We build distribution boards for shops and small workshops and buy in the protection for their 50 A three-phase feeders.
We want our own three-pole miniature circuit breaker for that duty.

1. Volume is 500,000 a year. Factory cost should not exceed 8 euros each.
2. It protects 230/400 V, 50 Hz circuits at 50 A, curve C, to IEC 60898-1: it holds 1.13 times rated current, trips within an hour at 1.45 times, and trips at once somewhere between 5 and 10 times. It breaks 6 kA and withstands a 4 kV impulse.
3. A fault on one phase opens all three, even if someone holds the handle on.
4. Heat loss is at most 9 W a pole at 50 A.
5. Open contacts stand at least 4 mm apart. The front shows whether the contacts are closed, independently of the handle.
6. One handle works all phases with no more than 25 N. It survives 100 N against either end of its travel.
7. It lasts 4,000 operations at rated current.
8. It fits a 35 x 7.5 mm hat rail, 1 mm thick (IEC 60715), and takes three modules, 54 mm at most. Its nose is 45 mm high, from 44 mm in front of the rail, and passes the board cover's 46 mm window (DIN 43880).
9. With everything that sticks out or moves, it is at most 105 mm high and reaches at most 80 mm in front of the rail.
10. It goes on the rail by hand and comes off with one screwdriver and at most 20 N.
11. Each phase, top and bottom, accepts a 10 to 25 mm² wire or a 4 x 1.5 mm comb pin, together with a fork busbar 12 mm wide with a 6 mm slot. Installers tighten to 2 N m.
12. It works indoors in a closed board, IP20. Nobody repairs it; it is replaced whole.

## Design

**Three phases in 54 mm**

1. *Load cases.* Each pole gets 18 mm. The slow release must hold 56.5 A and trip at 72.5 A, so I aim near 64 A. The fast release must act between 250 and 500 A. The mechanical cases are 2 N m on a terminal, 100 N on the handle, and a stiff wire pushed home by hand, say 50 N.

2. *Three equal poles, riveted together.* One 54 mm housing would save walls, but its mechanisms would have to go into deep chambers. Half shells split along each pole's middle let every piece be laid in from the side, and one base and one cover serve all three poles, which suits the cost aim. Side walls are 1.5 mm, less 0.4 mm at the air channels, leaving 15 mm inside; the coil, 14.2 mm over its wire, and the arc chute, 14.6 mm over its staked tabs, just fit. The shell is PA6-GF30 V0, because it is also the insulation. Spigots 5 mm high cross the seam round the four rivets.

**A wire and a fork under one screw**

3. *Terminal.* Separate screws would need two 10 mm flanges side by side, and 20 mm does not fit in 18. So one M5 screw does both jobs. Its flange presses the fork on a brass bridge that stands on the copper tongue, while its thread draws a steel cage forward and squeezes the wire against the tongue's other face. Both get the same force: 2000 N mm / 1.1 mm = 1.8 kN at a friction of 0.15. The cage opens 6.8 mm, for a 25 mm² wire of about 6.5 mm.

4. *Cage.* Its floor is 2 mm thick and 6.2 mm wide at the narrow part. A central load, with the floor's ends held by the side walls, gives 1800 x 10.6 / 8 / (6.2 x 2² / 6) = 577 N/mm². Soft strip would bend, so the cage is case hardened.

**Slow trip, fast trip**

5. *Bimetal.* The current runs through it, so no separate heater is needed. Between the braid welds lie 22 mm of 0.8 x 7 strip: 0.25 x 0.022 / 5.6 = 0.98 mΩ, or 2.5 W at 50 A. Its tip moves 14e-6 x 30.4² / 0.8 = 0.016 mm per kelvin, so the 2.0 mm that the latch needs takes about 125 K. A 1 mm strip would make only 2.0 W and move 0.013 mm per kelvin.

6. *Keeping its setting.* A bimetal fixed to the tongue would shift whenever a wire is pulled. Mine is spot welded to the steel arc runner and fed by a braid. An M3 screw, reached through the end wall, sets it.

7. *Magnet.* A coil of 3.5 turns in 2.8 mm wire gives 875 ampere-turns at 250 A. The plunger spring holds 0.47 N/mm x 4.1 mm = 1.9 N. The plunger's striker frees the latch and then drives the latch's heel against the contact arm.

**Opening while the handle is held**

8. *Collapsing linkage.* A handle linked straight to the contacts could hold them shut on a fault. Here the link pushes a pawl, which rests on a latch tooth with about 0.86 mm of bite. When the tooth leaves, the pawl folds and the contacts open whatever the handle does. The handle turns 86 degrees and passes dead centre at 77. The latch is PBT, which takes up little water and so helps the bite to keep its size.

9. *Contacts.* At OFF the gap is 5.6 mm. At ON the main spring gives 3.0 N/mm x 6.3 mm = 19 N on the arm's tail; levers of 5.1 and 12.6 mm make that about 7.7 N at the contact. Only the fixed side carries a silver alloy tip, 4 x 4 x 1 mm; the arm is silver plated. That saves silver for the cost aim, at the price of faster wear.

10. *Braids.* Five ropes of 1.5 mm² in 0.05 mm wire feed the arm. The loop's tightest inside radius is about 2.7 mm, which strains a wire by 0.05 / 5.4 = 0.9 percent. I would like a wider loop, but the pole has no room.

11. *Common trip.* The tie bar alone cannot trip the neighbours while a hand holds it. Floating couplers through the side walls join the latches. They have about 6.5 degrees of play, so a latch passes its 6 degrees of bite before it drags the next.

12. *Indicator.* A red flag on the contact carrier stands behind a clear window only when the contacts are closed.

**Putting out 6 kA**

13. The fixed contact's loop drives the arc along horn and runner into eleven steel plates, 0.8 mm thick with 1.2 mm gaps. Twelve short arcs at roughly 30 V make 360 V, above the 325 V peak of a phase. The gas leaves at the lower rear.

**Holding the rail**

14. A fixed hook takes the upper lip. One sprung acetal catch in the middle pole takes the lower; three would need three pulls. Its spring gives 1.58 N/mm x 4.0 mm = 6.3 N fully home and 10.3 N withdrawn.

**Making at 500,000 a year**

- Shell, handle, latch parts, bobbin, catch: multi-cavity injection moulds; draft, and hollows that open toward the seam.
- Cage, bridge, tongues, fixed contact, runner, yoke, bimetal, arm, plates: stamped strip; one thickness throughout each piece.
- Chute sides: die-cut vulcanised fibre.
- Terminal screws, pivot pins, core, plunger: cold headed.
- Coil, link, springs: formed wire.
- Contact tip: pressed and sintered, then brazed on.

**Bought**

Needle rollers 2 x 15.8 as axles, M3 x 10 set screws and brass M3 nuts, brass tubular rivets, and braid on the reel.

**Order of assembly**

1. Braze the tip, coil, fixed contact and coil tongue. Add the yoke, the filled bobbin and the lower terminal. Stake the chute.
2. In a nest, weld the bimetal to the runner, then weld both braids before any plastic is near.
3. Add the upper terminal, calibration screw, carrier, pawl, pins and main spring. Lower the base over the set and turn both over.
4. Lay in the axles, magnet, chute, handle, latch, link and window, and in the middle pole the catch. Close the cover.
5. Calibrate each pole under current.
6. Stack the poles with the couplers between them, rivet, fit and rivet the tie bar, weld the end plugs, test.

**Check against the brief**

1. Cost: not costed; pieces, labour and tools must be added up against the 8 euros before release. Equal poles, equal terminal parts, stamped strip and one silver tip a pole serve it.
2. Trip currents, 6 kA, 4 kV: to be tested. I estimate 64 A for the slow trip.
3. Common and free trip: provided for by the linkage; to be tested.
4. Loss: about 6 W a pole estimated; to be tested.
5. Gap: met, 5.6 mm against 4; creep of the plastic stop may take 0.2. Indicator: met; at OFF the flag ends 0.7 mm short of the window's clear strip, at ON it covers most of it.
6. Closing force: about 16 N estimated; to be tested. For 100 N on one handle, the tenon under the tie bar sees 100 x 5 / (6 x 2.9² / 6) = 59 N/mm², where moist PA6-GF30 breaks near 100. The notch at its sharp root isn't in that sum, so the tenon and the shell's stops are to be tested.
7. 4,000 operations: to be tested. The tight, unclamped arm braid and the plated arm are the weak spots. How far each operation changes the braid's strain has to be worked out against copper's fatigue, and the arm must get a silver alloy tip if its plating burns through.
8. Rail and nose: met; recess 35.4 mm for the 35 mm rail, nose 45 mm for the 46 mm window. Width: 54 mm nominal, right at the limit, so the shells' moulding tolerance must lie wholly on the minus side; to be tested.
9. Envelope: met; 93.5 mm of 105 with the catch withdrawn, and under 73 mm of 80 in front with the handle at mid-travel.
10. Removal: 10.3 N of spring force; friction to be tested. Fitting by hand: the catch has a 45 degree ramp, so the push is about the spring's 10 N plus friction; to be tested too.
11. Terminals: the sizes fit a rigid 25 mm² wire, at most 6.6 mm in the cage's 6.8. A flexible one may be 7.8 mm, so the buyer must say whether it is wanted; the cage would have to open wider, and the wire mouth of 7.1 x 7.6 mm to grow. 2 N m is to be tested. The copper tongue will bow until the load moves toward the bridge's legs: spread over the cage floor's 6.2 mm, it gives about 900 x 3.25 / (8 x 2² / 6) = 548 N/mm², more than copper ETP bears. The tongue must become thicker or of a stronger copper alloy. With a 25 mm² wire and a 2 mm fork together, only about 1.9 mm of full thread engages, all in the cage's outer lap; whether that lap bends open has to be worked out. The tongue is smooth, so wire pull-out needs a test too.
12. IP20: to be tested for the 12.5 mm ball, which stays only about 0.1 mm off live metal when an empty cage is drawn shut. Missed for a pointed test finger, which can reach live metal in an empty wire mouth or fork slot, so the terminals must stay behind the board's cover. The breaker must pass by itself too, so before release the wire mouths and fork slots must be deepened until the finger stops short of live metal, which now starts 2.1 mm behind the end faces. It has to be worked out how far the finger enters each opening, and how far the ends can grow within the 105 mm while comb pins and forks still reach their clamps. The model still has the mouths and slots that are too shallow.

design.py (build123d, millimetres) builds the pieces and their assembly, and ends with product, the parts list, where each made piece names the folder of its shop programs. Its other words: bodies: what moves as one, the first standing still; joins: how the copies of a body hold; joints: a tree, each at 0 in the pose drawn; stops: copies that meet at the end of a range; loops: pins that close a linkage; followers: pushed along until they touch; springs: their two ends; order: each copy with the way it comes from, and how far; show: about six seconds of the product at work; set: formed after fitting; limbs: a latch, tab or flap that bends as part of its piece; yearly: how many are made in a year; spec: the ratings, loads, sizes and flows of such a product; tools: tool points with their payload; harnesses: wires and cables with their ends, holds and runs, cut to length. Part 1 of 2:

FILE: design.py
"""A pole's origin is the middle of its rail floor, on the seam; the nose points to -x, the upper terminal to -y."""
from functools import cache
from math import acos, atan2, copysign, cos, degrees, dist, hypot, radians, sin

from build123d import *


def polar(r, angle, about=(0, 0)):
    return about[0] + r * cos(radians(angle)), about[1] + r * sin(radians(angle))


def shifted(point, by):
    return point[0] + by[0], point[1] + by[1]


def bearing(start, end):
    return degrees(atan2(end[1] - start[1], end[0] - start[0]))


# Shell of a DIN 43880 modular device
POLES, PITCH = 3, 18
HALF = PITCH / 2
SHOULDER, NOSE, NOSE_X, BACK = -44, 22.5, -60, 5.5
SLOPE_X, SLOPE_Y = 2, -23  # the back slopes from the upper end to the rail
NOSE_SEAM, NOSE_STEP = 5, -51.5
END = 43  # half the height
DRAFT, WALL, PLAY, END_PLAY = 0.6, 1.2, 0.1, 0.15
FLOOR, INNER, END_WALL = 7.5, 28.7, 41.1  # insides of the side wall, the terminal's partition and the end wall
FRONT, FRONT_Y = -61.5, 17
RAIL, LIP, REACH, HOOK_ROOT = 17.7, 1.1, 2, -20  # DIN foot for an IEC 60715 rail of 35
RIVETS = [(x, end * y) for x, y in ((-52, 18.3), (-5.45, 35.2)) for end in (-1, 1)]
RIVET_D, RIVET_WALL, RIVET_HEAD, RIVET_SUNK = 2.5, 0.3, 4, 0.8
SPIGOT_R, SPIGOT_H, BOSS_R = 2.2, 5, 3.1  # the spigots locate the cover and insulate the rivets
VENT_X, VENT_Z, BLOCK_Y, NOOK_X = (-2.3, -0.25), 7, (32, 38.5), -4.7  # the vent passes a rivet's block
BACK_WALL, LAP_T, LAP_Y = 2, 1, -36  # beside live metal the back wall's seam is a lap

# Upper terminal end. The lower end has the same terminal
SLOT_X, SLOT_Z = (-41.8, -39.8), 2.1
OVAL_X, OVAL_Z, OVAL_DEEP = (-41.9, -37.9), 4, 2.2
FORK_X, FORK_Z, FORK_GAP = (-36.5, -31.8), 7.7, 0.5  # takes a fork comb 12 wide with a slot of 6
PANEL_X, PANEL_Z, PANEL_GAP = (-29.6, -8.4), 7.5, 1.1
FURROW = [(PANEL_GAP, END), (0.4, END - 1), (0, END - 1)]
CHANNEL_X, CHANNEL_Y, CHANNEL_DEEP = (-28.6, -10), 36, 0.4
SEAM_X, SEAM_DROP = -22.6, 4
MOUTH_X, MOUTH_Z, MOUTH_R, FUNNEL = (-17.5, -10.4), 3.8, 1.5, 1  # comb terminal, for pins 4 x 1.5 or wire to 25 mm2
NOTCH_X, NOTCH_Z = (-19.3, -18.5), 2.7
GROOVES, GROOVE_W, GROOVE_DEEP, GROOVE_TOP = [-6.4 + 1.85 * k for k in range(3)], 1.1, 1.2, 5.1
PORT_X, PORT_Y, PORT_Z = (-1.1, 3.3), -38.5, 2.7
STEP, PORT_PANEL_X, BACK_ROUND = 0.1, -1.8, 1
SCREW_Y, SCREW_D, SCREW_PITCH, FLANGE_D = 35.5, 5, 0.8, 10
SCREW_L, FLANGE_T, HEAD_D, HEAD_H = 12.7, 1, 7, 4
CROSS, CROSS_DEEP, CONE_D, BLADE_SLOT = (5, 1), 2.9, (3.4, 2.3), (1.2, 1.6)  # for ISO 4757 Z2 bits and 1 mm blades; upright wings
CAGE_X, CAGE_W, SKIRT_W, SKIRT_L = -13.7, 8.6, 4.8, 5  # the skirt ends behind the mouth's rim
CAGE_T, CAGE_R, CAGE_H, CAGE_LAP, CAGE_OPEN = 2, 1, 13.1, 3.6, 2.8  # case hardened; 0.8 d of thread, as in a DIN 934 nut
CAGE_END, CAGE_STEP = 4, (2.2, 3)  # the floor is set back for the skirt's bend
CAGE_SIDE, CAGE_TOP, CAGE_UNDER = (CAGE_W + CAGE_T) / 2, CAGE_H - CAGE_T / 2, CAGE_H - 1.5 * CAGE_T - 0.05
CAGE_LOOP = [(CAGE_LAP, CAGE_UNDER), (-CAGE_SIDE, CAGE_UNDER), (-CAGE_SIDE, -CAGE_T / 2), (CAGE_SIDE, -CAGE_T / 2),
             (CAGE_SIDE, CAGE_TOP), (-CAGE_LAP, CAGE_TOP)]
SKIRT_Y = CAGE_STEP[0] + CAGE_R + CAGE_T / 2
SKIRT = [(0, -CAGE_T / 2), (SKIRT_Y, -CAGE_T / 2), (SKIRT_Y, -SKIRT_L)]
SET_X, SET_D, SET_L = 0, 3, 10  # calibration screw: a turn moves the bimetal's tip by 1.3
NUT_Y, NUT_W, NUT_T, NUT_SEAT, NUT_DEEP = -26.6, 5.5, 2.4, 1.4, 3.3

# Current path; strips are given by their centre lines
STRIP_W, COPPER_T, STEEL_T = 7, 1.5, 1
TONGUE_X, TONGUE_T, TONGUE_W, TONGUE_Y = -18.7, 2, 8, (30.1, 40.9)  # its tip lies beyond the reach of the 12.5 probe of IP20
TONGUE_BACK, TONGUE_FACE = TONGUE_X - TONGUE_T / 2, TONGUE_X + TONGUE_T / 2
LAND_X, BRIDGE_T, BRIDGE_R, BRIDGE_W, BRIDGE_HOLE, EAR_L, EAR_W = -32.6, 1.2, 1, 10, 5.3, 4, 12
BRIDGE_H, BRIDGE_LEG = TONGUE_BACK - LAND_X, CAGE_END + 0.2 + BRIDGE_T / 2
BRIDGE = [(BRIDGE_H, -BRIDGE_LEG), (BRIDGE_T / 2, -BRIDGE_LEG), (BRIDGE_T / 2, BRIDGE_LEG), (BRIDGE_H, BRIDGE_LEG)]
CAGE_FOOT = CAGE_X + CAGE_OPEN + CAGE_T + PLAY
BUS_X, BUS_Y, CONTACT_Y = -26.85, 27, -3.5
BIMETAL_T, BIMETAL_X, BIMETAL_Y, ROOT_X, TAIL_X = 0.8, -32.9, -20.5, -2.5, 2.5  # DIN 1715 TB1425, 0.25 ohm mm2/m and 14e-6 a kelvin, set to trip near 64 A
BOW, TRIP_BOW = 5, 3.7  # degrees about the root: at 1.45 times the rated current, and where the latch has let go
COIL_TONGUE = [(TONGUE_X, TONGUE_Y[1]), (TONGUE_X, BUS_Y), (BUS_X, BUS_Y), (BUS_X, 12.5)]
BIMETAL_TONGUE = [(TONGUE_X, -TONGUE_Y[1]), (TONGUE_X, -BUS_Y), (CAGE_FOOT - PLAY, -BUS_Y)]
FIXED_CONTACT = [(BUS_X, 11), (BUS_X, CONTACT_Y), (-12.3, CONTACT_Y), (-21.3, 3.2)]
RUNNER = [(-1.9, 12), (-1.9, -3.1), (-15.8, -17), (ROOT_X, BIMETAL_Y + STEEL_T / 2), (TAIL_X, BIMETAL_Y + STEEL_T / 2)]
RUNNER_GRIP = 1  # the shell holds only its edges, so that the arc's root runs on
RUNNER_FREE = 2.5  # its knee is bent so many degrees more open than it sits, and presses the bimetal on the calibration screw
TIP_X, TIP_SIZE, TIP_T = -21.3, 4, 1
SADDLE_L, SADDLE_Z = 7, 6.1

# Two flat braids a pole: bare ropes of 0.05 copper wire, stitched side by side
AMPS, ROPES, ROPE_MM2, ROPE_D = 50, 5, 1.5, 1.7
WELD_L, WELD_W, WELD_RISE = 5, 7, 1  # each end is compacted to a solid tab and resistance welded
FEED_L, FEED_X, FEED_LEAN = 9.5, (-12.5, -1.5), 15  # free length; on the tongue, and on the bimetal's root, which doesn't bow
ROOT_ROPES = [(0.6, -3.2), (1.4, -2.8), (0.6, -2.4), (1, 2.4), (1, 3.2)]  # rise and z: this tab is forked round the calibration screw
TAIL_EAR_L, TAIL_EAR_W, TAIL_SEAT = 3, 12, ROPES * ROPE_D / 2 + 0.4  # the shell holds the tongue's tail beside the braid
LOOP_L, LOOP_X, LOOP_LEANS = 31.5, -27.5, (8, 25)  # free length; on arm and bimetal, from which it rises by these degrees
LOOP_AT, LOOP_R, LOOP_Z = (-36.4, -22.2), 4.6, -2.6  # it turns round the bimetal's tip, under the latch's finger
GUARD_X, GUARD_Y = (-46.5, -38), WALL + LAP_T - NOSE  # round the live loop the base's wall rises to the cover's floor
GUARD = [(GUARD_X[0], GUARD_Y), (SHOULDER + WALL, GUARD_Y), (SHOULDER + WALL, -INNER), (GUARD_X[1], -INNER),
         (GUARD_X[1], -INNER - WALL), (SHOULDER, -INNER - WALL), (SHOULDER, GUARD_Y - WALL), (GUARD_X[0], GUARD_Y - WALL)]
PAD_X, PAD_Z = (LOOP_X - 1, LOOP_X - 1 + WELD_L), LOOP_Z - WELD_W / 2  # the bimetal is widened under that tab
BIMETAL = [(x - BIMETAL_X, z, 0.5) for x, z in [
    (BIMETAL_X, STRIP_W / 2), (BIMETAL_X, -STRIP_W / 2), (PAD_X[0], -STRIP_W / 2), (PAD_X[0], PAD_Z),
    (PAD_X[1], PAD_Z), (PAD_X[1], -STRIP_W / 2), (TAIL_X, -STRIP_W / 2), (TAIL_X, STRIP_W / 2)]]

# Magnetic release; the plunger runs through the yoke's rear leg
COIL_X, COIL_Y, COIL_R, COIL_WIRE, COIL_PITCH, COIL_TURNS = -35.2, 6.45, 5.7, 2.8, 3, 3.5
LEAD, COIL_END = BUS_X + COPPER_T / 2 - COIL_X, COIL_Y + COIL_TURNS * COIL_PITCH
YOKE_X, YOKE_Y, YOKE_T, YOKE_R, YOKE_W, YOKE_SPAN = (-43.2, -29.1), 4.2, 1.2, 0.6, 12.4, 15
YOKE = [(YOKE_X[1], YOKE_Y - YOKE_T / 2), (YOKE_X[0], YOKE_Y - YOKE_T / 2),
        (YOKE_X[0], YOKE_Y + YOKE_SPAN + YOKE_T / 2), (YOKE_X[1], YOKE_Y + YOKE_SPAN + YOKE_T / 2)]
NECK_D, CORE_D, CORE_L, CORE_BORE, COLLAR_D, COLLAR_T = 4, 6.1, 5, 2.2, 7, 0.8
BOBBIN_D, BOBBIN_BORE, BOBBIN_FLOOR = 8.4, 6.3, 0.9
YOKE_HOLES = NECK_D + PLAY, BOBBIN_D + PLAY
PLUNGER_D, PLUNGER_L, PLUNGER_BORE, PLUNGER_DEEP, STROKE = 5.7, 11, 3, 6, 3.5
STRIKER_D, STRIKER_L, STRIKER_HEAD = 2, 21.7, 1
CORE_FACE = YOKE_Y + CORE_L
PLUNGER_Y = CORE_FACE + STROKE
BOBBIN_Y = PLUNGER_Y + PLUNGER_L
CORE = [(CORE_BORE / 2, -YOKE_T), (NECK_D / 2, -YOKE_T), (NECK_D / 2, 0), (COLLAR_D / 2, 0), (COLLAR_D / 2, COLLAR_T),
        (CORE_D / 2, COLLAR_T), (CORE_D / 2, CORE_L), (CORE_BORE / 2, CORE_L)]
PLUNGER = [(0, PLUNGER_DEEP), (PLUNGER_BORE / 2, PLUNGER_DEEP), (PLUNGER_BORE / 2, 0), (PLUNGER_D / 2, 0),
           (PLUNGER_D / 2, PLUNGER_L - 0.3), (PLUNGER_D / 2 - 0.3, PLUNGER_L), (0, PLUNGER_L)]

# Arc chute
PLATES, PLATE_PITCH, PLATE_T, PLATE_L, PLATE_W = 11, 2, 0.8, 18, 12.4
CHUTE_X, CHUTE_Y, SIDE_T, SIDE_SIZE, SIDE_Y = -14.4, 4, 0.8, (22.6, 16), 10.5
TABS, TAB_W, TAB_HEAD, TAB_SLOT = (5.75, 14.25), 2.5, (3.2, 0.3), (PLATE_T + PLAY, 2.6)
PLATE_X = [(k - (PLATES - 1) / 2) * PLATE_PITCH for k in range(PLATES)]
TAB_SLOTS = [(x, y - SIDE_Y) for x in PLATE_X for y in TABS]
STAKED_TAB = [(TAB_W, 0), (TAB_W, SIDE_T), (TAB_HEAD[0], SIDE_T), (TAB_HEAD[0], SIDE_T + TAB_HEAD[1])]  # widths and heights

# Mechanism, drawn OFF; each outline lies about its own pivot
PIN_D, EYE_D, AXLE_L = 2, 2.15, 15.8
HANDLE_AT, HANDLE_OFF, THROW, DEAD_CENTRE = (-54.1, 7.5), 137, 86, 77
HUB_R, HUB_Z, HUB_WEB, LEVER_T, LEVER_R = 7.5, 4.7, 1.7, 3.2, 13.5
TENON_L, TENON_T, TENON_W, BAR_H, BAR_T, BAR_L = 3.4, 2.9, 6, 5, 6, 46
TIE_D, TIE_WALL, TIE_HEAD = 1.5, 0.2, 2.5
CRANK, HANDLE_PEG, SHELL_PEG, PEG_R = (5.2, 56), (6.6, -165), (7, 105), 0.9  # radius and angle
# The crank gives the contact 2.8 of overtravel; the pins' play takes about half of it
MAIN_AT, TRIP, FOLD, WIPE = (-44, -11), 13, 81, 24  # travel of latch, pawl and arm on the carrier
TAKE_UP = 14  # the pawl turns so far onto the latch; at OFF this gap lets the latch drop in, whatever the pins' play
ARM_AT, PAWL_AT, EYE_AT, LATCH_PEG = (9.6, -2.6), (-6.7, 0.7), (-3.3, 2), (6, 1.2)
POST_AT, POST_R, POST_TOP = (-0.8, -5.5), 1.4, 6.9
CARRIER_Z, LATCH_Z, LATCH_HUB, LATCH_BOSS, ARM_Z = (-4.6, -2.2), (2.3, 4.3), (1.1, 5.9), 5.3, 1
CARRIER_EDGE, FLAG_R, FLAG_SPAN, FLAG_TOP = -7, (13.3, 14.4), (150.5, 182), 4
SPRING_X, SEAT_Y, SEAT_TOP, SEAT_LIP, PIVOT_BOSS, EYE_BOSS = -5.1, 0.8, 1, -2.7, 2, 1.9
BAY_X, BAY_Y, ARM_BACK, TAIL_BACK = 3, -5.2, -2.7, -1.2  # the carrier and the arm's tail stand back from the braid's loop
CARRIER = [polar(14, 165), (-14, 0.5), (-9, 0.5), (-5.5, -3), (-2.6, CARRIER_EDGE, 1), (-0.3, CARRIER_EDGE, 1.5), (BAY_X, BAY_Y, 2),
           (12.2, BAY_Y, 2.5), (12.2, 0, 2), (2, 3, 2)]
STOP_X, STOP_Y = (2, 4.9), ARM_AT[1] + TAIL_BACK
ARM_STOP = [(-0.5, -6.6), (BAY_X, BAY_Y + PLAY), (STOP_X[1], BAY_Y + PLAY), (STOP_X[1], STOP_Y), (STOP_X[0], STOP_Y), (-0.5, -4.4)]
CARRIER_STOP = [(-9, 0), (-6.8, 0), (-4.5, 5), (-6.7, 5)]  # along the carrier's back, from its last corner
ARM = [(-7.1, TAIL_BACK, 0.5), (-4.5, TAIL_BACK, 1), (-1.6, ARM_BACK, 2), (17.5, ARM_BACK, 1), (17.5, -0.6, 1),
       (13.2, 3.4, 3), (9.8, 1.5, 2), (5.9, 1.5, 1), (4.3, 2.7, 1),
       (-1.6, 2.7, 2), (-2.9, SEAT_Y), (SPRING_X + 0.8, SEAT_Y), (SPRING_X + 0.8, 2.8), (SPRING_X - 0.8, 2.8),
       (SPRING_X - 0.8, SEAT_Y), (-7.1, SEAT_Y)]
PAWL = [(0, -1.15), (5.85, 1.3), (5.75, 5.9), (-2.2, 4.5), (-4.2, 3.4), (-4.2, 0.6)]  # its long edge lies flat on the tooth
TOOTH = [polar(8.5, 98), polar(9.7, 98), polar(9.7, 114), polar(8.15, 114)]  # greased; bites 6 degrees and is undercut by 3
HEEL = [(9.3, 2.5), (13, 1.8), (13, 3.5), (9.6, 4.4)]  # takes the striker's blow and, once unlatched, hammers the arm open
FINGER = [(0.8, -3), (6, -7.8, 1), (3.2, -15.2, 1), (7.5, -16.2, 0.6), (10.8, -15.45, 0.4), (5.9, -14.1), (8.8, -6.7, 1), (5, -2)]
PIVOT = [(0, CARRIER_Z[0]), (PIN_D / 2 - 0.2, CARRIER_Z[0]), (PIN_D / 2, CARRIER_Z[0] + 0.3), (PIN_D / 2, ARM_Z + PLAY),
         (1.7, ARM_Z + PLAY), (1.7, ARM_Z + 0.8), (0, ARM_Z + 0.8)]
ARM_PIVOT, PAWL_PIVOT = shifted(MAIN_AT, ARM_AT), shifted(MAIN_AT, PAWL_AT)
SPRING_FOOT = shifted(ARM_PIVOT, (SPRING_X, SEAT_Y))
LINK_WIRE, LINK_EYE, LINK_R, LINK_Z, LINK_LEGS = 1.8, 1.95, 2.2, 6.4, (4.6, 7.3)
LINK_ENDS = polar(CRANK[0], HANDLE_OFF + CRANK[1], HANDLE_AT), shifted(PAWL_PIVOT, EYE_AT)
COUPLER_R, COUPLER_AT, COUPLER_D, COUPLER_SLOT = 11.1, 106, 2.2, (3.35, 2.4)
COUPLER_FREE = 3.2  # degrees each way in each latch, so that one latch lets go before it drags the next
SLOT_AT, SLOT_SPAN, SLOT_W, SHUTTER_SPAN, SHUTTER_W, SHUTTER_T, PLUG_T = 7, 36, 2.8, 64, 4.8, 1.15, 0.7  # spans in degrees
SLOT_PLACE = Pos(MAIN_AT) * Rot(0, 0, COUPLER_AT + SLOT_AT)
WINDOW_Y, WINDOW_W, WINDOW_T, WINDOW_WINGS = -13.8, 3.2, 1.9, 5.2

# Rail catch, in the middle pole, so that one screwdriver frees the breaker
CATCH_X, CATCH_Y, CATCH_T, CATCH_W, CATCH_NECK, CATCH_TRAVEL = 0.85, (15.4, 48), 3.2, 13, 6.8, 2.5
WEDGE, CATCH_TIP, CATCH_SEAT = 0.35, 0.8, 26

# Coil springs: wire, outside diameter, active coils, free and fitted length
MAIN_SPRING = 0.6, 4, 11, 18, SEAT_TOP - SPRING_FOOT[1]  # on the arm's tail: opens the carrier and presses the contact
PLUNGER_SPRING = 0.3, 2.8, 11, 12.6, STROKE + PLUNGER_DEEP - STRIKER_HEAD  # holds to five times the rated current
CATCH_SPRING = 0.45, 2.8, 20, 19.8, END - WALL - CATCH_SEAT
SEAT_R = MAIN_SPRING[1] / 2 + 0.15
# Torsion springs: wire, coil radius, whole turns, and the peg that each leg bears on (place, radius)
HANDLE_SPRING = 0.4, 3.4, 5, (polar(*SHELL_PEG), PEG_R), (polar(HANDLE_PEG[0], HANDLE_OFF + HANDLE_PEG[1]), PEG_R)
LATCH_SPRING = 0.3, 2.5, 4, (LATCH_PEG, PEG_R), (POST_AT, POST_R - 0.08)
COIL_GAP = 0.02

ON_FLOOR = (Align.CENTER, Align.CENTER, Align.MIN)
CUT = Mode.SUBTRACT


def outline(corners):
    """A face from its corners; a third number rounds one."""
    with BuildSketch() as sketch:
        Polygon(*[corner[:2] for corner in corners], align=None)
        for x, y, radius in [corner for corner in corners if len(corner) == 3]:
            fillet(sketch.vertices().sort_by_distance((x, y))[0], radius)
    return sketch.face()


def both_sides(corners):
    return corners + [(x, -y, *radius) for x, y, *radius in corners[::-1]]


def box(x0, x1, y0, y1):
    return outline([(x0, y0), (x1, y0), (x1, y1), (x0, y1)])


def disc(at, radius):
    return Face(Wire.make_circle(radius, Plane(origin=at)))


def oblong(length, width):
    with BuildSketch() as slot:
        SlotOverall(length, width, rotation=90)
    return slot.face()


def arc_slot(span, width):
    """Follows the coupler's path, evenly about the x axis."""
    with BuildSketch() as slot:
        SlotArc(Edge.make_circle(COUPLER_R, start_angle=-span / 2, end_angle=span / 2), width)
    return slot.face()


def straight(face, z0, z1, mode=Mode.ADD):
    extrude(Pos(0, 0, z0) * face, z1 - z0, dir=(0, 0, 1), mode=mode)


def prism(face, z0, z1, mode=Mode.ADD):
    """Extrudes a face from z0 to z1, narrowing by the draft."""
    solid = Solid.extrude(Pos(0, 0, z0) * face, (0, 0, z1 - z0))
    sides = [side for side in solid.faces() if abs(side.normal_at().Z) < 0.5]
    add(solid.draft(sides, Plane((0, 0, z0), z_dir=(0, 0, z1 - z0)), DRAFT), mode=mode)


def turned(section):
    with BuildPart() as piece:
        revolve(Plane.XZ * outline(section), Axis.Z)
    return piece.part


# Shell

NOSE_OUT = both_sides([(NOSE_X, NOSE, 1), (FRONT, FRONT_Y, 8)])
HOOK = [(BACK, HOOK_ROOT), (LIP + 0.8, REACH - RAIL), (LIP, REACH - RAIL), (LIP, -RAIL), (0, -RAIL), (0, RAIL)]
LEDGE = STRIP_W / 2 + PLAY


def room(face, depth):
    """A hollow in a half shell, open to the seam."""
    prism(face, 0, -depth, CUT)


def recess(face, depth):
    """A hollow in the outside of a side wall."""
    prism(face, -HALF, depth - HALF, CUT)


def rib(face, top=0):
    """Stands on the inside of a side wall."""
    prism(face, -FLOOR, top)


def end_face(end, depth=0):
    """A terminal end's face; its sketch axes are x and z."""
    return Plane.XZ.offset(end * (depth - END))


def pierce(end, corners, depth=2.2):
    extrude(end_face(end) * outline(corners), depth, dir=(0, -end, 0), mode=CUT)


def bore(y, d, x0, x1):
    extrude(Plane.YZ.offset(x0) * disc((y, 0), d / 2), x1 - x0, mode=CUT)


def slope(y, inside=0):
    """A point of the sloping back."""
    return min(SLOPE_X + (BACK - SLOPE_X) * (y + END) / (SLOPE_Y + END), BACK) - inside, y


def slope_wall(outside, inside, y0, y1):
    return outline([slope(y, -outside) for y in (y0, SLOPE_Y, y1)] + [slope(y, inside) for y in (y1, SLOPE_Y, y0)])


def nose_inside(wall=WALL):
    return both_sides([(NOSE_X + wall, wall - NOSE), (FRONT + wall, -FRONT_Y)])


def nose_corner(end, outside, wall):
    corners = [(NOSE_STEP, outside[0][1]), *outside, *nose_inside(wall)[2:], (NOSE_STEP, NOSE - wall)]
    return outline([(x, end * y, *radius) for x, y, *radius in corners])


def back_inside(wall=WALL):
    return [(-wall, RAIL), (-wall, -RAIL - wall), (BACK - 1.3 - wall, -RAIL - wall), (BACK - wall, HOOK_ROOT + 1 - wall)]


def mouth(grow):
    return outline(both_sides([(MOUTH_X[0], MOUTH_Z + grow), (MOUTH_X[1] + grow, MOUTH_Z + grow, MOUTH_R + grow)]))


def bevel_fork_wall(end, z, side):
    corners = [(end * END, z), (end * END, z + side * 0.3), (end * (END - 0.5), z)]
    extrude(Plane.YZ.offset(FORK_X[0] + PLAY) * outline(corners), FORK_X[1] - FORK_X[0] - 2 * PLAY, dir=(1, 0, 0), mode=CUT)


@cache
def shell_blank():
    """The outside of a half shell, from the seam down."""
    with BuildPart() as blank:
        prism(outline([(SHOULDER, -END, 0.8), (SLOPE_X, -END, 0.8), (BACK, SLOPE_Y), *HOOK, (BACK, RAIL), (BACK, END, 0.8),
                       (SHOULDER, END, 0.8), (SHOULDER, NOSE), *NOSE_OUT, (SHOULDER, -NOSE)]), 0, -HALF)
        chamfer(blank.edges().group_by(Axis.Z)[0], 0.25)
        corner = box(-BACK_ROUND, 1, -1, BACK_ROUND) - disc((-BACK_ROUND, BACK_ROUND), BACK_ROUND + 0.03)
        loft([Pos(*slope(y), -HALF) * Rot(90, 0, 0) * corner for y in (-END, SLOPE_Y, HOOK_ROOT)], ruled=True, mode=CUT)
        recess(box(PANEL_X[1], BACK, -END - 1, 2.5 * STEP - END), HALF - PANEL_Z)
        recess(box(*CHANNEL_X, -END, END), CHANNEL_DEEP)  # air passes between the poles
        for end in (-1, 1):
            loft([end_face(end) * box(PANEL_X[0] - PANEL_GAP, PANEL_X[1] + PANEL_GAP, -PITCH, -PANEL_Z),
                  end_face(end, END - CHANNEL_Y) * box(*CHANNEL_X, -PITCH, CHANNEL_DEEP - HALF)], mode=CUT)
            for x, side in zip(PANEL_X, (-1, 1)):  # the panel stands between two furrows
                recess(outline([(x + side * dx, end * y) for dx, y in [(PANEL_GAP, END + 1), *FURROW, (0, END + 1)]]), HALF)
            recess(box(*FORK_X, end * (INNER + WALL), end * (END + 1)), FORK_GAP)
            bevel_fork_wall(end, FORK_GAP - HALF, 1)
            pierce(end, [(OVAL_X[0] - 0.05, -HALF), (OVAL_X[1] + 0.05, -HALF), (OVAL_X[1], -OVAL_Z, 1.7), (OVAL_X[0], -OVAL_Z, 1.7)], OVAL_DEEP)
        for at in RIVETS:
            recess(disc(at, RIVET_HEAD / 2 + 0.3), RIVET_SUNK)
        recess(SLOT_PLACE * arc_slot(SLOT_SPAN + SHUTTER_SPAN, SHUTTER_W + 0.3), PLUG_T)  # for a shutter or a plug
        recess(Pos(SET_X, NUT_Y) * box(-2, 1.7, -0.2, NUT_T - 1), 4.8)  # cores the wall beside the nut
    return blank.part


def terminal_rooms(end):
    axis, inner, rim = end * SCREW_Y, end * (INNER + WALL), end * (END + 0.2)
    room(box(SHOULDER + WALL, FORK_X[0] - 2 * WALL, inner, end * (END - 2)), 7)  # round the screw's head
    room(box(*SLOT_X, end * (END - 3), rim), SLOT_Z)
    room(box(*FORK_X, inner, rim), FORK_Z)
    bevel_fork_wall(end, -FORK_Z, -1)
    bore(axis, HEAD_D - 0.5, SHOULDER, SHOULDER + 2)  # for the screwdriver
    bore(axis, HEAD_D + 0.4, FORK_X[0] - 3, FORK_X[0])
    bore(axis, FLANGE_D + 0.4, FORK_X[0] - FLANGE_T - PLAY, FORK_X[0] + 0.2)  # keeps the screw captive
    # The pockets of cage, bridge and tongue; the slots of the bridge's ears take the screwdriver's push and torque
    top, ledge, wall, through = FORK_X[1] - 0.5, TONGUE_BACK + PLAY, end * END_WALL, end * (INNER - 0.5)
    skirt, far = CAGE_X + CAGE_OPEN + SKIRT_L + PLAY, end * (SCREW_Y + SKIRT_Y - CAGE_T / 2 - 0.2)
    room(box(top, CAGE_FOOT, axis - CAGE_END - 0.25, axis + CAGE_END + 0.25), CAGE_W / 2 + CAGE_T + 0.2)
    room(box(top, ledge, inner, wall), BRIDGE_W / 2 + 0.2)
    room(box(ledge - EAR_L - 0.3, ledge, inner, wall), EAR_W / 2 + 0.2)
    room(box(TONGUE_BACK, CAGE_FOOT, inner, wall), TONGUE_W / 2 + 0.2)
    room(outline([(CAGE_FOOT - 1, far - end), (CAGE_FOOT + 1, far), (skirt, far), (skirt, wall), (CAGE_FOOT - 1, wall)]), SKIRT_W / 2 + 0.3)
    room(outline([(TONGUE_BACK - 1, through), (TONGUE_FACE + PLAY, through), (TONGUE_FACE + PLAY, axis), (TONGUE_BACK - PLAY, axis),
                  (TONGUE_BACK - PLAY, inner)]), LEDGE)
    # Wire mouth: a funnel, and a notch before the tongue's tip
    loft([end_face(end) * mouth(FUNNEL), end_face(end, FUNNEL) * mouth(0), end_face(end, 2.2) * mouth(0)], ruled=True, mode=CUT)
    pierce(end, both_sides([(NOTCH_X[0], NOTCH_Z), (NOTCH_X[1], NOTCH_Z), (MOUTH_X[0], MOUTH_Z)]))


def seat(at, angle, thickness, top=0):
    """A notched rib that holds a strip on edge."""
    place = Pos(at) * Rot(0, 0, angle)
    rib(place * box(-0.7, 0.7, -thickness / 2 - 1.5, thickness / 2 + 1.5), top)
    room(place * box(-1, 1, -thickness / 2 - PLAY, thickness / 2 + PLAY), LEDGE)


def barrier():
    """The base's wall from floor to cover round the yoke; the way to it from the live main spring is 6.7 long."""
    low, high, web = YOKE_Y - YOKE_T - PLAY, YOKE_Y + YOKE_SPAN + YOKE_T + PLAY, YOKE_X[0] - YOKE_T / 2 - PLAY
    left, right, lip, tip = SPRING_FOOT[0] - SEAT_R, SPRING_FOOT[0] + SEAT_R, 1.1, COIL_X - BOBBIN_D / 2 - 0.3
    return outline([(left - lip, SEAT_LIP), (left, SEAT_LIP), (left, SEAT_TOP), (right, SEAT_TOP), (right, SEAT_LIP), (right + lip, SEAT_LIP),
                    (right + lip, low), (web, low, 1.8), (web, high, 1.8), (tip, high), (tip, high + lip), (web - WALL, high + lip),
                    (web - WALL, low + 0.3), (left - lip, SEAT_TOP - 0.2)])


@cache
def half_shell():
    """What base and cover have alike."""
    with BuildPart() as half:
        add(shell_blank())
        # The main room, the arc's passage to its vent, the rivets' bosses
        side, nut, (block, nook) = CAGE_FOOT + WALL, NUT_Y + NUT_T, BLOCK_Y
        room(outline([(SHOULDER + WALL, -INNER), (side, -INNER), (side, -block), (-4.1, -block), (-4.1, nut), slope(nut, BACK_WALL),
                      slope(SLOPE_Y, BACK_WALL), (BACK - BACK_WALL, -RAIL - WALL - 0.5), *back_inside()[2:0:-1],
                      (-WALL, RAIL + 3), (VENT_X[1], RAIL + 5),
                      (VENT_X[1], END_WALL), (NOOK_X, END_WALL), (NOOK_X, nook), (VENT_X[0], nook), (VENT_X[0], block), (side, block),
                      (side, INNER), (SHOULDER + WALL, INNER), (SHOULDER + WALL, NOSE - WALL), *nose_inside()[::-1],
                      (GUARD_X[0], WALL - NOSE), *GUARD[:2]]), FLOOR)
        room(box(*VENT_X, END_WALL - 1, END + 0.2), VENT_Z)
        for x, y in RIVETS[:2]:
            wall, near = copysign(NOSE - WALL / 2, y), y - copysign(BOSS_R, y)
            rib(outline([(x - BOSS_R, wall), (x - BOSS_R, near, 3), (x + BOSS_R, near, 3), (x + BOSS_R, wall)]))
        for end in (-1, 1):
            terminal_rooms(end)
        # The calibration screw's port, and its nut's slot, which is open toward the feed braid's tab
        behind, thrust, stem, flat = GROOVE_DEEP + WALL - END, NUT_Y - NUT_SEAT, SET_D / 2 + 0.2, NUT_W / 2 + PLAY
        room(outline([(NOOK_X, behind), slope(behind, WALL), slope(LAP_Y, WALL), slope(LAP_Y, BACK_WALL), slope(thrust, BACK_WALL),
                      (VENT_X[0], thrust), (VENT_X[0], -nook), (NOOK_X, -nook)]), FLOOR)
        room(box(*PORT_X, -END - 0.2, PORT_Y), PORT_Z)
        room(Pos(SET_X, 0) * box(-stem, stem, thrust - 0.5, NUT_Y + 0.5), PORT_Z)
        room(Pos(SET_X, NUT_Y) * box(-flat, flat, -0.03, NUT_T + PLAY), NUT_DEEP)
        # The cradles of yoke and main spring, and the bobbin's stop
        for y in (YOKE[0][1], YOKE[-1][1]):
            rib(box(YOKE_X[0] - WALL, YOKE_X[1], y - 0.8, y + 0.8), -YOKE_W / 2 - PLAY)
        rib(Pos(SPRING_FOOT[0], SEAT_TOP) * box(-SEAT_R - 0.5, SEAT_R + 0.5, -WALL, 0.5), -SEAT_R)
        rib(Pos(COIL_X, 0) * box(-WALL / 2, WALL / 2, BOBBIN_Y + BOBBIN_FLOOR + PLAY / 2, INNER + 0.5), -1.5)
        # Seats of the strips
        anvil = Pos(BUS_X, CONTACT_Y)  # backs the fixed contact
        rib(anvil * outline([(-2.2, 2.3), (3.5, 2.3), (3.5, 0.8), (6.6, 0.8), (6.6, 3.8), (-2.2, 3.8)]))
        room(anvil * box(-COPPER_T / 2 - PLAY, COPPER_T / 2 + PLAY, 2, 4), LEDGE)
        seat(((BUS_X + TONGUE_X) / 2, BUS_Y), 0, TONGUE_T)
        rib(box(CAGE_FOOT - TAIL_EAR_L, side, -INNER - 0.5, TONGUE_T / 2 + PLAY + WALL - BUS_Y), -TAIL_SEAT)
        room(box(TONGUE_X, CAGE_FOOT, -INNER - WALL - 0.5, TONGUE_T / 2 + PLAY - BUS_Y), LEDGE)
        room(Pos(0, -BUS_Y) * box(TONGUE_X, CAGE_FOOT, -TONGUE_T / 2 - PLAY, TONGUE_T / 2 + PLAY), TAIL_EAR_W / 2 + PLAY)
        grip = RUNNER_GRIP - STRIP_W / 2
        seat(polar(9, 45, RUNNER[2]), 45, STEEL_T, grip)
        rib(Pos(RUNNER[0][0] - STEEL_T / 2, 0) * box(-WALL, 0, 0.5, 3), grip)  # keeps the runner from rocking in that seat
        knee = Pos(RUNNER[2]) * Rot(0, 0, bearing(*RUNNER[2:4]))
        rib(knee * box(3.2, 5.6, STEEL_T / 2, 3.7))  # the calibration screw springs the runner's leg about this rib
        rib(box(PAD_X[1] + 0.5, -16, BIMETAL_Y + WALL, BIMETAL_Y + 2 * WALL))  # screens the bimetal from the arc
        # The arc chute's pocket
        chute, x, y = Pos(CHUTE_X, CHUTE_Y + SIDE_Y), SIDE_SIZE[0] / 2 + PLAY, SIDE_SIZE[1] / 2 + PLAY
        for face in (box(-x - COPPER_T, -x, -4.3, -1.3), box(-x - COPPER_T, -x, 6.2, 9), box(x, x + 2.2, -14.5, 5.5)):
            rib(chute * face, -LEDGE)
        for edge in (-y - WALL, y):
            rib(chute * box(3 - x, x - 5, edge, edge + WALL), -PLATE_W / 2 - PLAY)
        # The catch's guide and the coupler's slot
        guide = CATCH_X - PLAY, CATCH_X + CATCH_T + PLAY
        room(box(*guide, RAIL - 0.2, END - WALL), CATCH_W / 2 + 0.2)
        room(box(*guide, END - 2 * WALL, END + 0.2), CATCH_NECK / 2 + 0.2)
        straight(SLOT_PLACE * arc_slot(SLOT_SPAN, SLOT_W), -HALF, -FLOOR, CUT)
    return half.part


def cut_grooves(z0, z1):
    for x in GROOVES:
        prism(box(x - GROOVE_W / 2, x + GROOVE_W / 2, -END - 1, GROOVE_DEEP - END), z0, z1, CUT)


def cut_rivet_holes():
    for at in RIVETS:
        prism(disc(at, RIVET_D / 2 + 1.5 * PLAY), -HALF, 0, CUT)


def cut_port_panel():
    prism(box(PORT_PANEL_X, BACK, -END - 1, STEP + 0.1 - END), HALF, PORT_Z - 0.5, CUT)


def window_side(play=0, front=0):
    pane, wing = WINDOW_W / 2 + play, WINDOW_WINGS / 2 + play
    return [(front, pane), (WINDOW_T - 1 - play, pane), (WINDOW_T - 1 - play, wing), (WINDOW_T + play, wing)]


def make_base():
    with BuildPart() as base:
        add(half_shell())
        cut_grooves(-HALF, 0)
        # The nose's wall, the slope and the rail's floor rise past the seam; the end walls are cut down to the diagonal
        prism(outline([(SHOULDER, NOSE), *NOSE_OUT, (SHOULDER + WALL / 2, -NOSE), (SHOULDER + WALL / 2, WALL - NOSE), *nose_inside(),
                       (SHOULDER, NOSE - WALL)]), 0, NOSE_SEAM)
        prism(outline(GUARD), 0, FLOOR - PLAY)
        prism(slope_wall(0, WALL, PORT_Y, HOOK_ROOT + 0.2), 0, PORT_Z)
        prism(slope_wall(LAP_T - BACK_WALL, BACK_WALL, LAP_Y, HOOK_ROOT + 0.8), 0, FLOOR - PLAY)
        prism(outline([*HOOK, *back_inside()]), 0, HALF)
        rib(barrier(), FLOOR - PLAY)
        for end in (-1, 1):
            prism(nose_corner(end, [NOSE_OUT[0], (FRONT + 0.2, FRONT_Y + 0.8)], WALL + 0.02), 0, HALF)
            pierce(end, [(FORK_X[1] - 1, 0), (SEAM_X + PLAY, 0), (SEAM_X - SEAM_DROP, -SEAM_DROP - PLAY), (FORK_X[1] - 1, -SEAM_DROP - PLAY)])
        # The handle's opening, whose edges are its stops
        for side in (-1, 1):
            stop = Pos(HANDLE_AT) * Rot(0, 0, 180 + side * THROW / 2) * Pos(HUB_R - 0.2, side * LEVER_T / 2)
            rib(stop * outline([(0, 0), (3.7, 0), (5, side * 1.5), (0, side * 1.5)]), NOSE_SEAM)
        apex = shifted(HANDLE_AT, (LEVER_T / 2 / sin(radians(THROW / 2)), 0))
        prism(outline([apex, polar(16, 180 - THROW / 2, apex), polar(16, 180 + THROW / 2, apex)]), NOSE_SEAM, -HUB_Z - 0.3, CUT)
        # The indicator window's frame
        window, wide = Pos(FRONT, WINDOW_Y), WINDOW_WINGS / 2 + 1
        rib(window * box(0.8, WINDOW_T + 0.8, -wide, wide), NOSE_SEAM)
        sight = [(WINDOW_T + PLAY, WINDOW_W / 2), (WINDOW_T + 1, WINDOW_W / 2)]
        prism(window * outline(both_sides(window_side(PLAY, -1) + sight)), NOSE_SEAM, -NOSE_SEAM, CUT)
        # Bosses, pegs and spigots
        rib(disc(HANDLE_AT, 2.9), -HUB_Z - END_PLAY)
        rib(disc(MAIN_AT, 2.4), CARRIER_Z[0] - END_PLAY)
        rib(disc(polar(*SHELL_PEG, HANDLE_AT), PEG_R), -HUB_Z - 0.5)
        back = Pos(shifted(MAIN_AT, CARRIER[-1])) * Rot(0, 0, bearing(CARRIER[0], CARRIER[-1]))
        rib(back * outline(CARRIER_STOP), CARRIER_Z[1])  # stops the open carrier, away from the braid
        for at in (HANDLE_AT, MAIN_AT):
            straight(disc(at, PIN_D / 2), -AXLE_L / 2 - END_PLAY, 0, CUT)
        for at in RIVETS:
            prism(disc(at, SPIGOT_R), 0, SPIGOT_H)
            prism(disc(at, RIVET_D / 2 + PLAY), SPIGOT_H, 0, CUT)
        cut_rivet_holes()
    return base.part


def seam_tab(end):
    """The part of the cover's end wall that reaches past the seam and ends on the diagonal."""
    plan = [(FORK_X[1], END), *[(PANEL_X[0] - dx, y) for dx, y in FURROW], (PANEL_X[0], END), (SEAM_X, END),
            (SEAM_X, END_WALL), (FORK_X[1], END_WALL)]
    with BuildPart() as tab:
        prism(outline([(x, end * y) for x, y in plan]), 0, -SEAM_DROP)
        pierce(end, [(SEAM_X, 0), (SEAM_X, -SEAM_DROP), (SEAM_X - SEAM_DROP, -SEAM_DROP)])
    return tab.part


def make_cover():
    gap, clear, shoulder = WALL + 0.15, NOSE + 1, SHOULDER + PLAY
    with BuildPart() as cover:
        add(mirror(half_shell(), Plane.XY, mode=Mode.PRIVATE))
        cut_grooves(0, GROOVE_TOP)
        cut_port_panel()
        # Room for the base's raised walls
        prism(outline([*both_sides([(shoulder, NOSE - gap), (shoulder, clear), (FRONT - 1, clear)]), *nose_inside(gap)]), 0, NOSE_SEAM, CUT)
        prism(slope_wall(1, gap, PORT_Y - 0.5, HOOK_ROOT + 1), 0, PORT_Z, CUT)
        prism(slope_wall(LAP_T + PLAY - BACK_WALL, BACK_WALL + 0.15, LAP_Y - 0.15, HOOK_ROOT + 1), 0, FLOOR, CUT)
        prism(Pos(SET_X, NUT_Y) * box(0, NUT_W / 2 + 0.8, -0.03, NUT_T + PLAY), 0, NUT_DEEP, CUT)  # here the lap holds the nut
        for wall, play in ((barrier(), PLAY), (outline(GUARD), 2 * PLAY)):
            prism(Face(wall.outer_wire().offset_2d(play, Kind.INTERSECTION)), 0, FLOOR, CUT)
        prism(outline([(BACK + 1, HOOK_ROOT + 1 - gap), (BACK + 1, RAIL - 1), (0.2, RAIL - 1), (0.2, RAIL + PLAY), (-gap, RAIL + PLAY),
                       *back_inside(gap)[1:]]), 0, HALF, CUT)
        for end in (-1, 1):
            prism(Pos(PLAY, 0) * nose_corner(end, [(FRONT - 1, clear), (FRONT - 1, FRONT_Y - 0.2)], gap), 0, HALF, CUT)
            add(seam_tab(end))
        # Bosses of the axles and sockets of the spigots
        for at, z in ((HANDLE_AT, HUB_Z + END_PLAY), (MAIN_AT, LATCH_HUB[1] + END_PLAY)):
            prism(disc(at, 2.4), FLOOR, z)
            straight(disc(at, PIN_D / 2 + 0.02), 0, AXLE_L / 2 + END_PLAY, CUT)
            with Locations((*at, z)):
                Cone(PIN_D / 2 + 0.4, PIN_D / 2, 0.4, align=ON_FLOOR, mode=CUT)
        for at in RIVETS:
            prism(disc(at, SPIGOT_R + 0.05), 0, SPIGOT_H + PLAY, CUT)
            straight(disc(at, RIVET_D / 2 + PLAY), SPIGOT_H, HALF, CUT)
    return cover.part


def make_window():
    with BuildPart() as window:
        extrude(outline(both_sides(window_side())), NOSE_SEAM - PLAY, both=True)
    return window.part


def make_plug():
    """Its rim is welded ultrasonically to an outer wall."""
    with BuildPart() as plug:
        straight(arc_slot(SLOT_SPAN, SHUTTER_W), 0, PLUG_T)
        straight(arc_slot(SLOT_SPAN, SLOT_W - PLAY), PLUG_T, HALF - FLOOR)
    return plug.part


def tubular_rivet(d, wall, head, grip):
    """Its far end is rolled over."""
    with BuildPart() as rivet:
        Cylinder(d / 2, grip)
        with Locations((0, 0, (grip + wall) / 2), (0, 0, -(grip + wall) / 2)):
            Cylinder(head / 2, wall)
        Hole(d / 2 - wall)
    return rivet.part


def make_rivet():
    return tubular_rivet(RIVET_D, RIVET_WALL, RIVET_HEAD, POLES * PITCH - 2 * RIVET_SUNK)


def make_tie_rivet():
    return tubular_rivet(TIE_D, TIE_WALL, TIE_HEAD, BAR_L)


def make_rail_catch():
    """The rail's lip runs up its ramp and is then wedged against the rail's floor; a screwdriver goes in its eye."""
    nose, tail = CATCH_Y
    with BuildPart() as catch:
        section = [(RAIL, 0), (nose, -WEDGE), (nose, -CATCH_TIP), (nose + CATCH_T - CATCH_TIP, -CATCH_T), (tail, -CATCH_T), (tail, 0)]
        extrude(Plane.YZ * outline(section), CATCH_W / 2, both=True)
        for side, start in ((-1, CATCH_SEAT), (1, END - WALL - CATCH_TRAVEL - PLAY / 2)):  # one notch holds the spring, the other ends the travel
            straight(box(side * CATCH_NECK / 2, side * CATCH_W, start, END), -CATCH_T, 0, CUT)
        straight(box(-3.3, 3.3, tail - 3.5, tail - 1.8), -CATCH_T, 0, CUT)
    return catch.part


# Terminals and current path

def strip_outline(path, thickness, radius):
    """A bent strip seen on edge, from its centre line and inside radius."""
    with BuildSketch() as edge:
        with BuildLine():
            FilletPolyline(*path, radius=radius + thickness / 2)
        trace(line_width=thickness)
    return edge.face()


def strip(path, thickness, width=STRIP_W, radius=None):
    extrude(strip_outline(path, thickness, radius or thickness), width / 2, both=True)


def clamping_pad(end):
    straight(box(TONGUE_BACK, TONGUE_FACE, *[end * y for y in TONGUE_Y]), -TONGUE_W / 2, TONGUE_W / 2)  # not serrated


def saddle(y, side, thickness):
    """A lobe on a strip's edge, in which a lead of the coil is brazed."""
    with BuildSketch(Plane.YZ.offset(BUS_X)) as lobe:
        add(box(y - SADDLE_L / 2, y + SADDLE_L / 2, 0, side * SADDLE_Z))
        with Locations((y, side * (COIL_R + 1))):
            SlotCenterToCenter(2, COIL_WIRE, rotation=90, mode=CUT)
    extrude(lobe.sketch, thickness / 2, both=True)

def make_cage():
    """Its floor lies on z = 0; the strip's ends lap at the top, and the thread runs through both."""
    with BuildPart() as cage:
        extrude(Plane.YZ * strip_outline(CAGE_LOOP, CAGE_T, CAGE_R), CAGE_END, both=True)
        straight(box(CAGE_STEP[0], CAGE_END, -CAGE_W, CAGE_W), -CAGE_T, CAGE_STEP[1], CUT)
        extrude(Plane.XZ * strip_outline(SKIRT, CAGE_T, CAGE_R), SKIRT_W / 2, both=True)  # keeps wires from behind the floor
        with Locations((0, 0, CAGE_H)):
            Hole(SCREW_D / 2, 3 * CAGE_T)
    return cage.part


def make_fork_bridge():
    """Stands on the tongue, astride the cage, so that the screw's flange clamps a fork as hard as the cage a wire."""
    with BuildPart() as bridge:
        strip(BRIDGE, BRIDGE_T, BRIDGE_W, BRIDGE_R)
        for y in (-BRIDGE_LEG, BRIDGE_LEG):
            straight(box(BRIDGE_H - EAR_L, BRIDGE_H, y - BRIDGE_T / 2, y + BRIDGE_T / 2), -EAR_W / 2, EAR_W / 2)
        bore(0, BRIDGE_HOLE, 0, BRIDGE_T)
    return bridge.part


def make_terminal_screw():
    r, neck, floor = SCREW_D / 2, (SCREW_D - 0.65 * SCREW_PITCH) / 2, HEAD_H - CROSS_DEEP
    with BuildPart() as screw:
        section = [(0, -SCREW_L), (neck - 0.3, -SCREW_L), (r, 0.5 - SCREW_L), (r, -1.2), (neck, -1), (neck, 0, 0.2),
                   (FLANGE_D / 2, 0, 0.2), (FLANGE_D / 2, FLANGE_T, 0.3), (HEAD_D / 2, FLANGE_T), (HEAD_D / 2, HEAD_H, 0.7),
                   (CONE_D[0] / 2, HEAD_H), (CONE_D[1] / 2, floor), (0, floor)]
        revolve(Plane.XZ * outline(section), Axis.Z)
        with BuildSketch(Plane.XY.offset(HEAD_H)):  # cross recess and slot
            Rectangle(*CROSS)
            Rectangle(*CROSS, rotation=90)
        extrude(amount=-CROSS_DEEP, mode=CUT)
        straight(box(-HEAD_D, HEAD_D, -BLADE_SLOT[0] / 2, BLADE_SLOT[0] / 2), HEAD_H - BLADE_SLOT[1], HEAD_H, CUT)
    return screw.part


def make_coil_tongue():
    with BuildPart() as tongue:
        strip(COIL_TONGUE, TONGUE_T)
        clamping_pad(1)
        saddle(COIL_END, 1, TONGUE_T)
    return tongue.part


def make_bimetal_tongue():
    """Its tail is the wire's depth stop; a braid leads on from it, so that no force of wiring reaches the bimetal."""
    with BuildPart() as tongue:
        strip(BIMETAL_TONGUE, TONGUE_T)
        clamping_pad(-1)
        straight(Pos(BIMETAL_TONGUE[-1]) * box(-TAIL_EAR_L, 0, -TONGUE_T / 2, TONGUE_T / 2), -TAIL_EAR_W / 2, TAIL_EAR_W / 2)
    return tongue.part


def make_fixed_contact():
    """The loop drives the arc up the horn and into the chute."""
    with BuildPart() as contact:
        strip(FIXED_CONTACT, COPPER_T)
        saddle(COIL_Y, -1, COPPER_T)
    return contact.part


def make_contact_tip():
    with BuildPart() as tip:
        with BuildSketch():
            RectangleRounded(TIP_SIZE, TIP_SIZE, 0.5)
        extrude(amount=TIP_T)
    return tip.part


def make_contact_arm():
    with BuildPart() as arm:
        straight(outline(ARM), 0, 2 * ARM_Z)
        Hole(EYE_D / 2)
    return arm.part


def make_arc_runner():
    with BuildPart() as runner:
        strip(RUNNER, STEEL_T)
    return runner.part


def make_bimetal():
    with BuildPart() as bimetal:
        straight(outline(BIMETAL), 0, BIMETAL_T)
    return bimetal.part


def make_calibration_screw():
    with BuildPart() as screw:
        straight(disc((0, 0), SET_D / 2), -SET_L, 0)
        chamfer(screw.edges().filter_by(GeomType.CIRCLE), 0.3)
        with BuildSketch():
            RegularPolygon(SET_D / 4, 6, major_radius=False)
        extrude(amount=-2, mode=CUT)
    return screw.part


def make_calibration_nut():
    with BuildPart() as nut:
        with BuildSketch():
            RegularPolygon(NUT_W / 2, 6, major_radius=False)
        extrude(amount=NUT_T)
        Hole(SET_D / 2)
    return nut.part


# Magnetic release and arc chute

def make_coil():
    with BuildPart() as coil:
        with BuildSketch(Plane.XZ), Locations((COIL_R, 0)):
            Circle(COIL_WIRE / 2)
        sweep(path=Edge.make_helix(COIL_PITCH, COIL_TURNS * COIL_PITCH, COIL_R), is_frenet=True)
        extrude(coil.faces().filter_by(Plane.XZ), LEAD, dir=(0, -1, 0))
    return coil.part


def make_yoke():
    with BuildPart() as yoke:
        strip(YOKE, YOKE_T, YOKE_W, YOKE_R)
        for (_, y), d in zip((YOKE[0], YOKE[-1]), YOKE_HOLES):  # for core and bobbin
            extrude(Plane.XZ.offset(-y) * disc((COIL_X, 0), d / 2), YOKE_T, both=True, mode=CUT)
    return yoke.part


def make_bobbin():
    rim = YOKE_Y + COLLAR_T + PLAY - BOBBIN_Y
    with BuildPart() as bobbin:
        prism(disc((0, 0), BOBBIN_D / 2), BOBBIN_FLOOR, rim)
        prism(disc((0, 0), BOBBIN_BORE / 2), rim, 0, CUT)
        Hole(1)  # vents the plunger
    return bobbin.part


def make_core():
    return turned(CORE)


def make_plunger():
    return turned(PLUNGER)


def make_striker():
    """The spring keeps its head on the plunger's floor, and the core guides its stem."""
    head, r = PLUNGER_BORE / 2 - PLAY, STRIKER_D / 2
    return turned([(0, 0), (head, 0), (head, -STRIKER_HEAD), (r, -STRIKER_HEAD), (r, -STRIKER_L, 0.3), (0, -STRIKER_L)])


def plate_edge(tab):
    tabs = [(x + side * width / 2, PLATE_W / 2 + up) for x in TABS for side in (-1, 1) for width, up in tab[::-side]]
    return both_sides([(9, 1, 0.9), (6, 1), (0, 4.4, 0.5), (0, PLATE_W / 2, 0.5), *tabs, (PLATE_L, PLATE_W / 2, 0.5)])


def make_splitter_plate(tab=STAKED_TAB):
    with BuildPart() as plate:
        straight(outline(plate_edge(tab)), 0, PLATE_T)
    return plate.part


def make_chute_side():
    with BuildPart() as side:
        with BuildSketch():
            RectangleRounded(*SIDE_SIZE, 0.5)
            with Locations(*TAB_SLOTS):
                Rectangle(*TAB_SLOT, mode=CUT)
        extrude(amount=SIDE_T)
    return side.part


# Mechanism

def make_handle():
    with BuildPart() as handle:
        for z in (-HUB_Z, HUB_Z):
            prism(disc((0, 0), HUB_R), 0, z)
            prism(box(HUB_R - 1, LEVER_R, -LEVER_T / 2, LEVER_T / 2), 0, z)
        extrude(box(LEVER_R - 1, LEVER_R + TENON_L, -TENON_T / 2, TENON_T / 2), TENON_W / 2, both=True)
        prism(disc((0, 0), HUB_R - 1.9), -HUB_Z, HUB_WEB, CUT)
        prism(disc((0, 0), 2.4), HUB_WEB, -HUB_Z)
        straight(disc(polar(*HANDLE_PEG), PEG_R - 0.06), -HUB_Z - 1.8, -HUB_Z)  # for the return spring
        straight(disc(polar(*CRANK), LINK_EYE / 2), HUB_WEB, HUB_Z, CUT)
        Hole(EYE_D / 2)
        with Locations((LEVER_R + TENON_L / 2, 0)):
            Hole(TIE_D / 2 + PLAY / 2)
    return handle.part


def make_tie_bar():
    """A channel, open toward z = 0, that grips the three handles without play; a rivet through them keeps it on."""
    with BuildPart() as bar:
        prism(box(-BAR_L / 2, BAR_L / 2, -BAR_T / 2, BAR_T / 2), 0, BAR_H)
        fillet(bar.edges().group_by(Axis.Z)[-1], 1)
        with BuildSketch():
            Rectangle((POLES - 1) * PITCH + TENON_W + 4 * PLAY, TENON_T - 0.04)
        extrude(amount=TENON_L + PLAY, mode=CUT)
        extrude(Plane.YZ * disc((0, TENON_L / 2), TIE_D / 2 + PLAY / 2), BAR_L, both=True, mode=CUT)
    return bar.part


def make_link():
    span = dist(*LINK_ENDS)
    with BuildPart() as link:
        with BuildLine(Plane.XZ) as wire:
            FilletPolyline((0, -LINK_LEGS[0]), (0, 0), (span, 0), (span, -LINK_LEGS[1]), radius=LINK_R)
        with BuildSketch(Plane.XY.offset(-LINK_LEGS[0])):
            Circle(LINK_WIRE / 2)
        sweep(path=wire.wire())
    return link.part


def make_carrier():
    under, top = CARRIER_Z
    with BuildPart() as carrier:
        straight(outline(CARRIER), under, top)
        with BuildSketch(mode=Mode.PRIVATE) as flag:  # stands behind the window while the contacts are closed, and stops the folded pawl
            Circle(FLAG_R[1])
            Circle(FLAG_R[0], mode=CUT)
            Polygon((0, 0), *[polar(FLAG_R[1] + 2, angle) for angle in FLAG_SPAN], align=None, mode=Mode.INTERSECT)
        prism(flag.face(), under, FLAG_TOP)
        prism(disc((0, 0), 2.2), top, LATCH_HUB[0] - PLAY)  # the latch rests on it
        for at in (ARM_AT, PAWL_AT):
            straight(disc(at, PIVOT_BOSS), under, -ARM_Z - PLAY)
            straight(disc(at, PIN_D / 2 - 0.01), under, 0, CUT)
        prism(disc(POST_AT, POST_R), top, POST_TOP)  # stops the latch and holds its spring
        prism(outline(ARM_STOP), top, ARM_Z)  # stops the open arm
        Hole(EYE_D / 2)
    return carrier.part


def make_pawl():
    with BuildPart() as pawl:
        straight(outline(PAWL), 0, 2 * ARM_Z)
        for at, radius in (((0, 0), PIVOT_BOSS), (EYE_AT, EYE_BOSS)):
            straight(disc(at, radius), 0, 2 * ARM_Z)
        Hole(EYE_D / 2)
        with Locations(EYE_AT):
            Hole(LINK_EYE / 2)
    return pawl.part
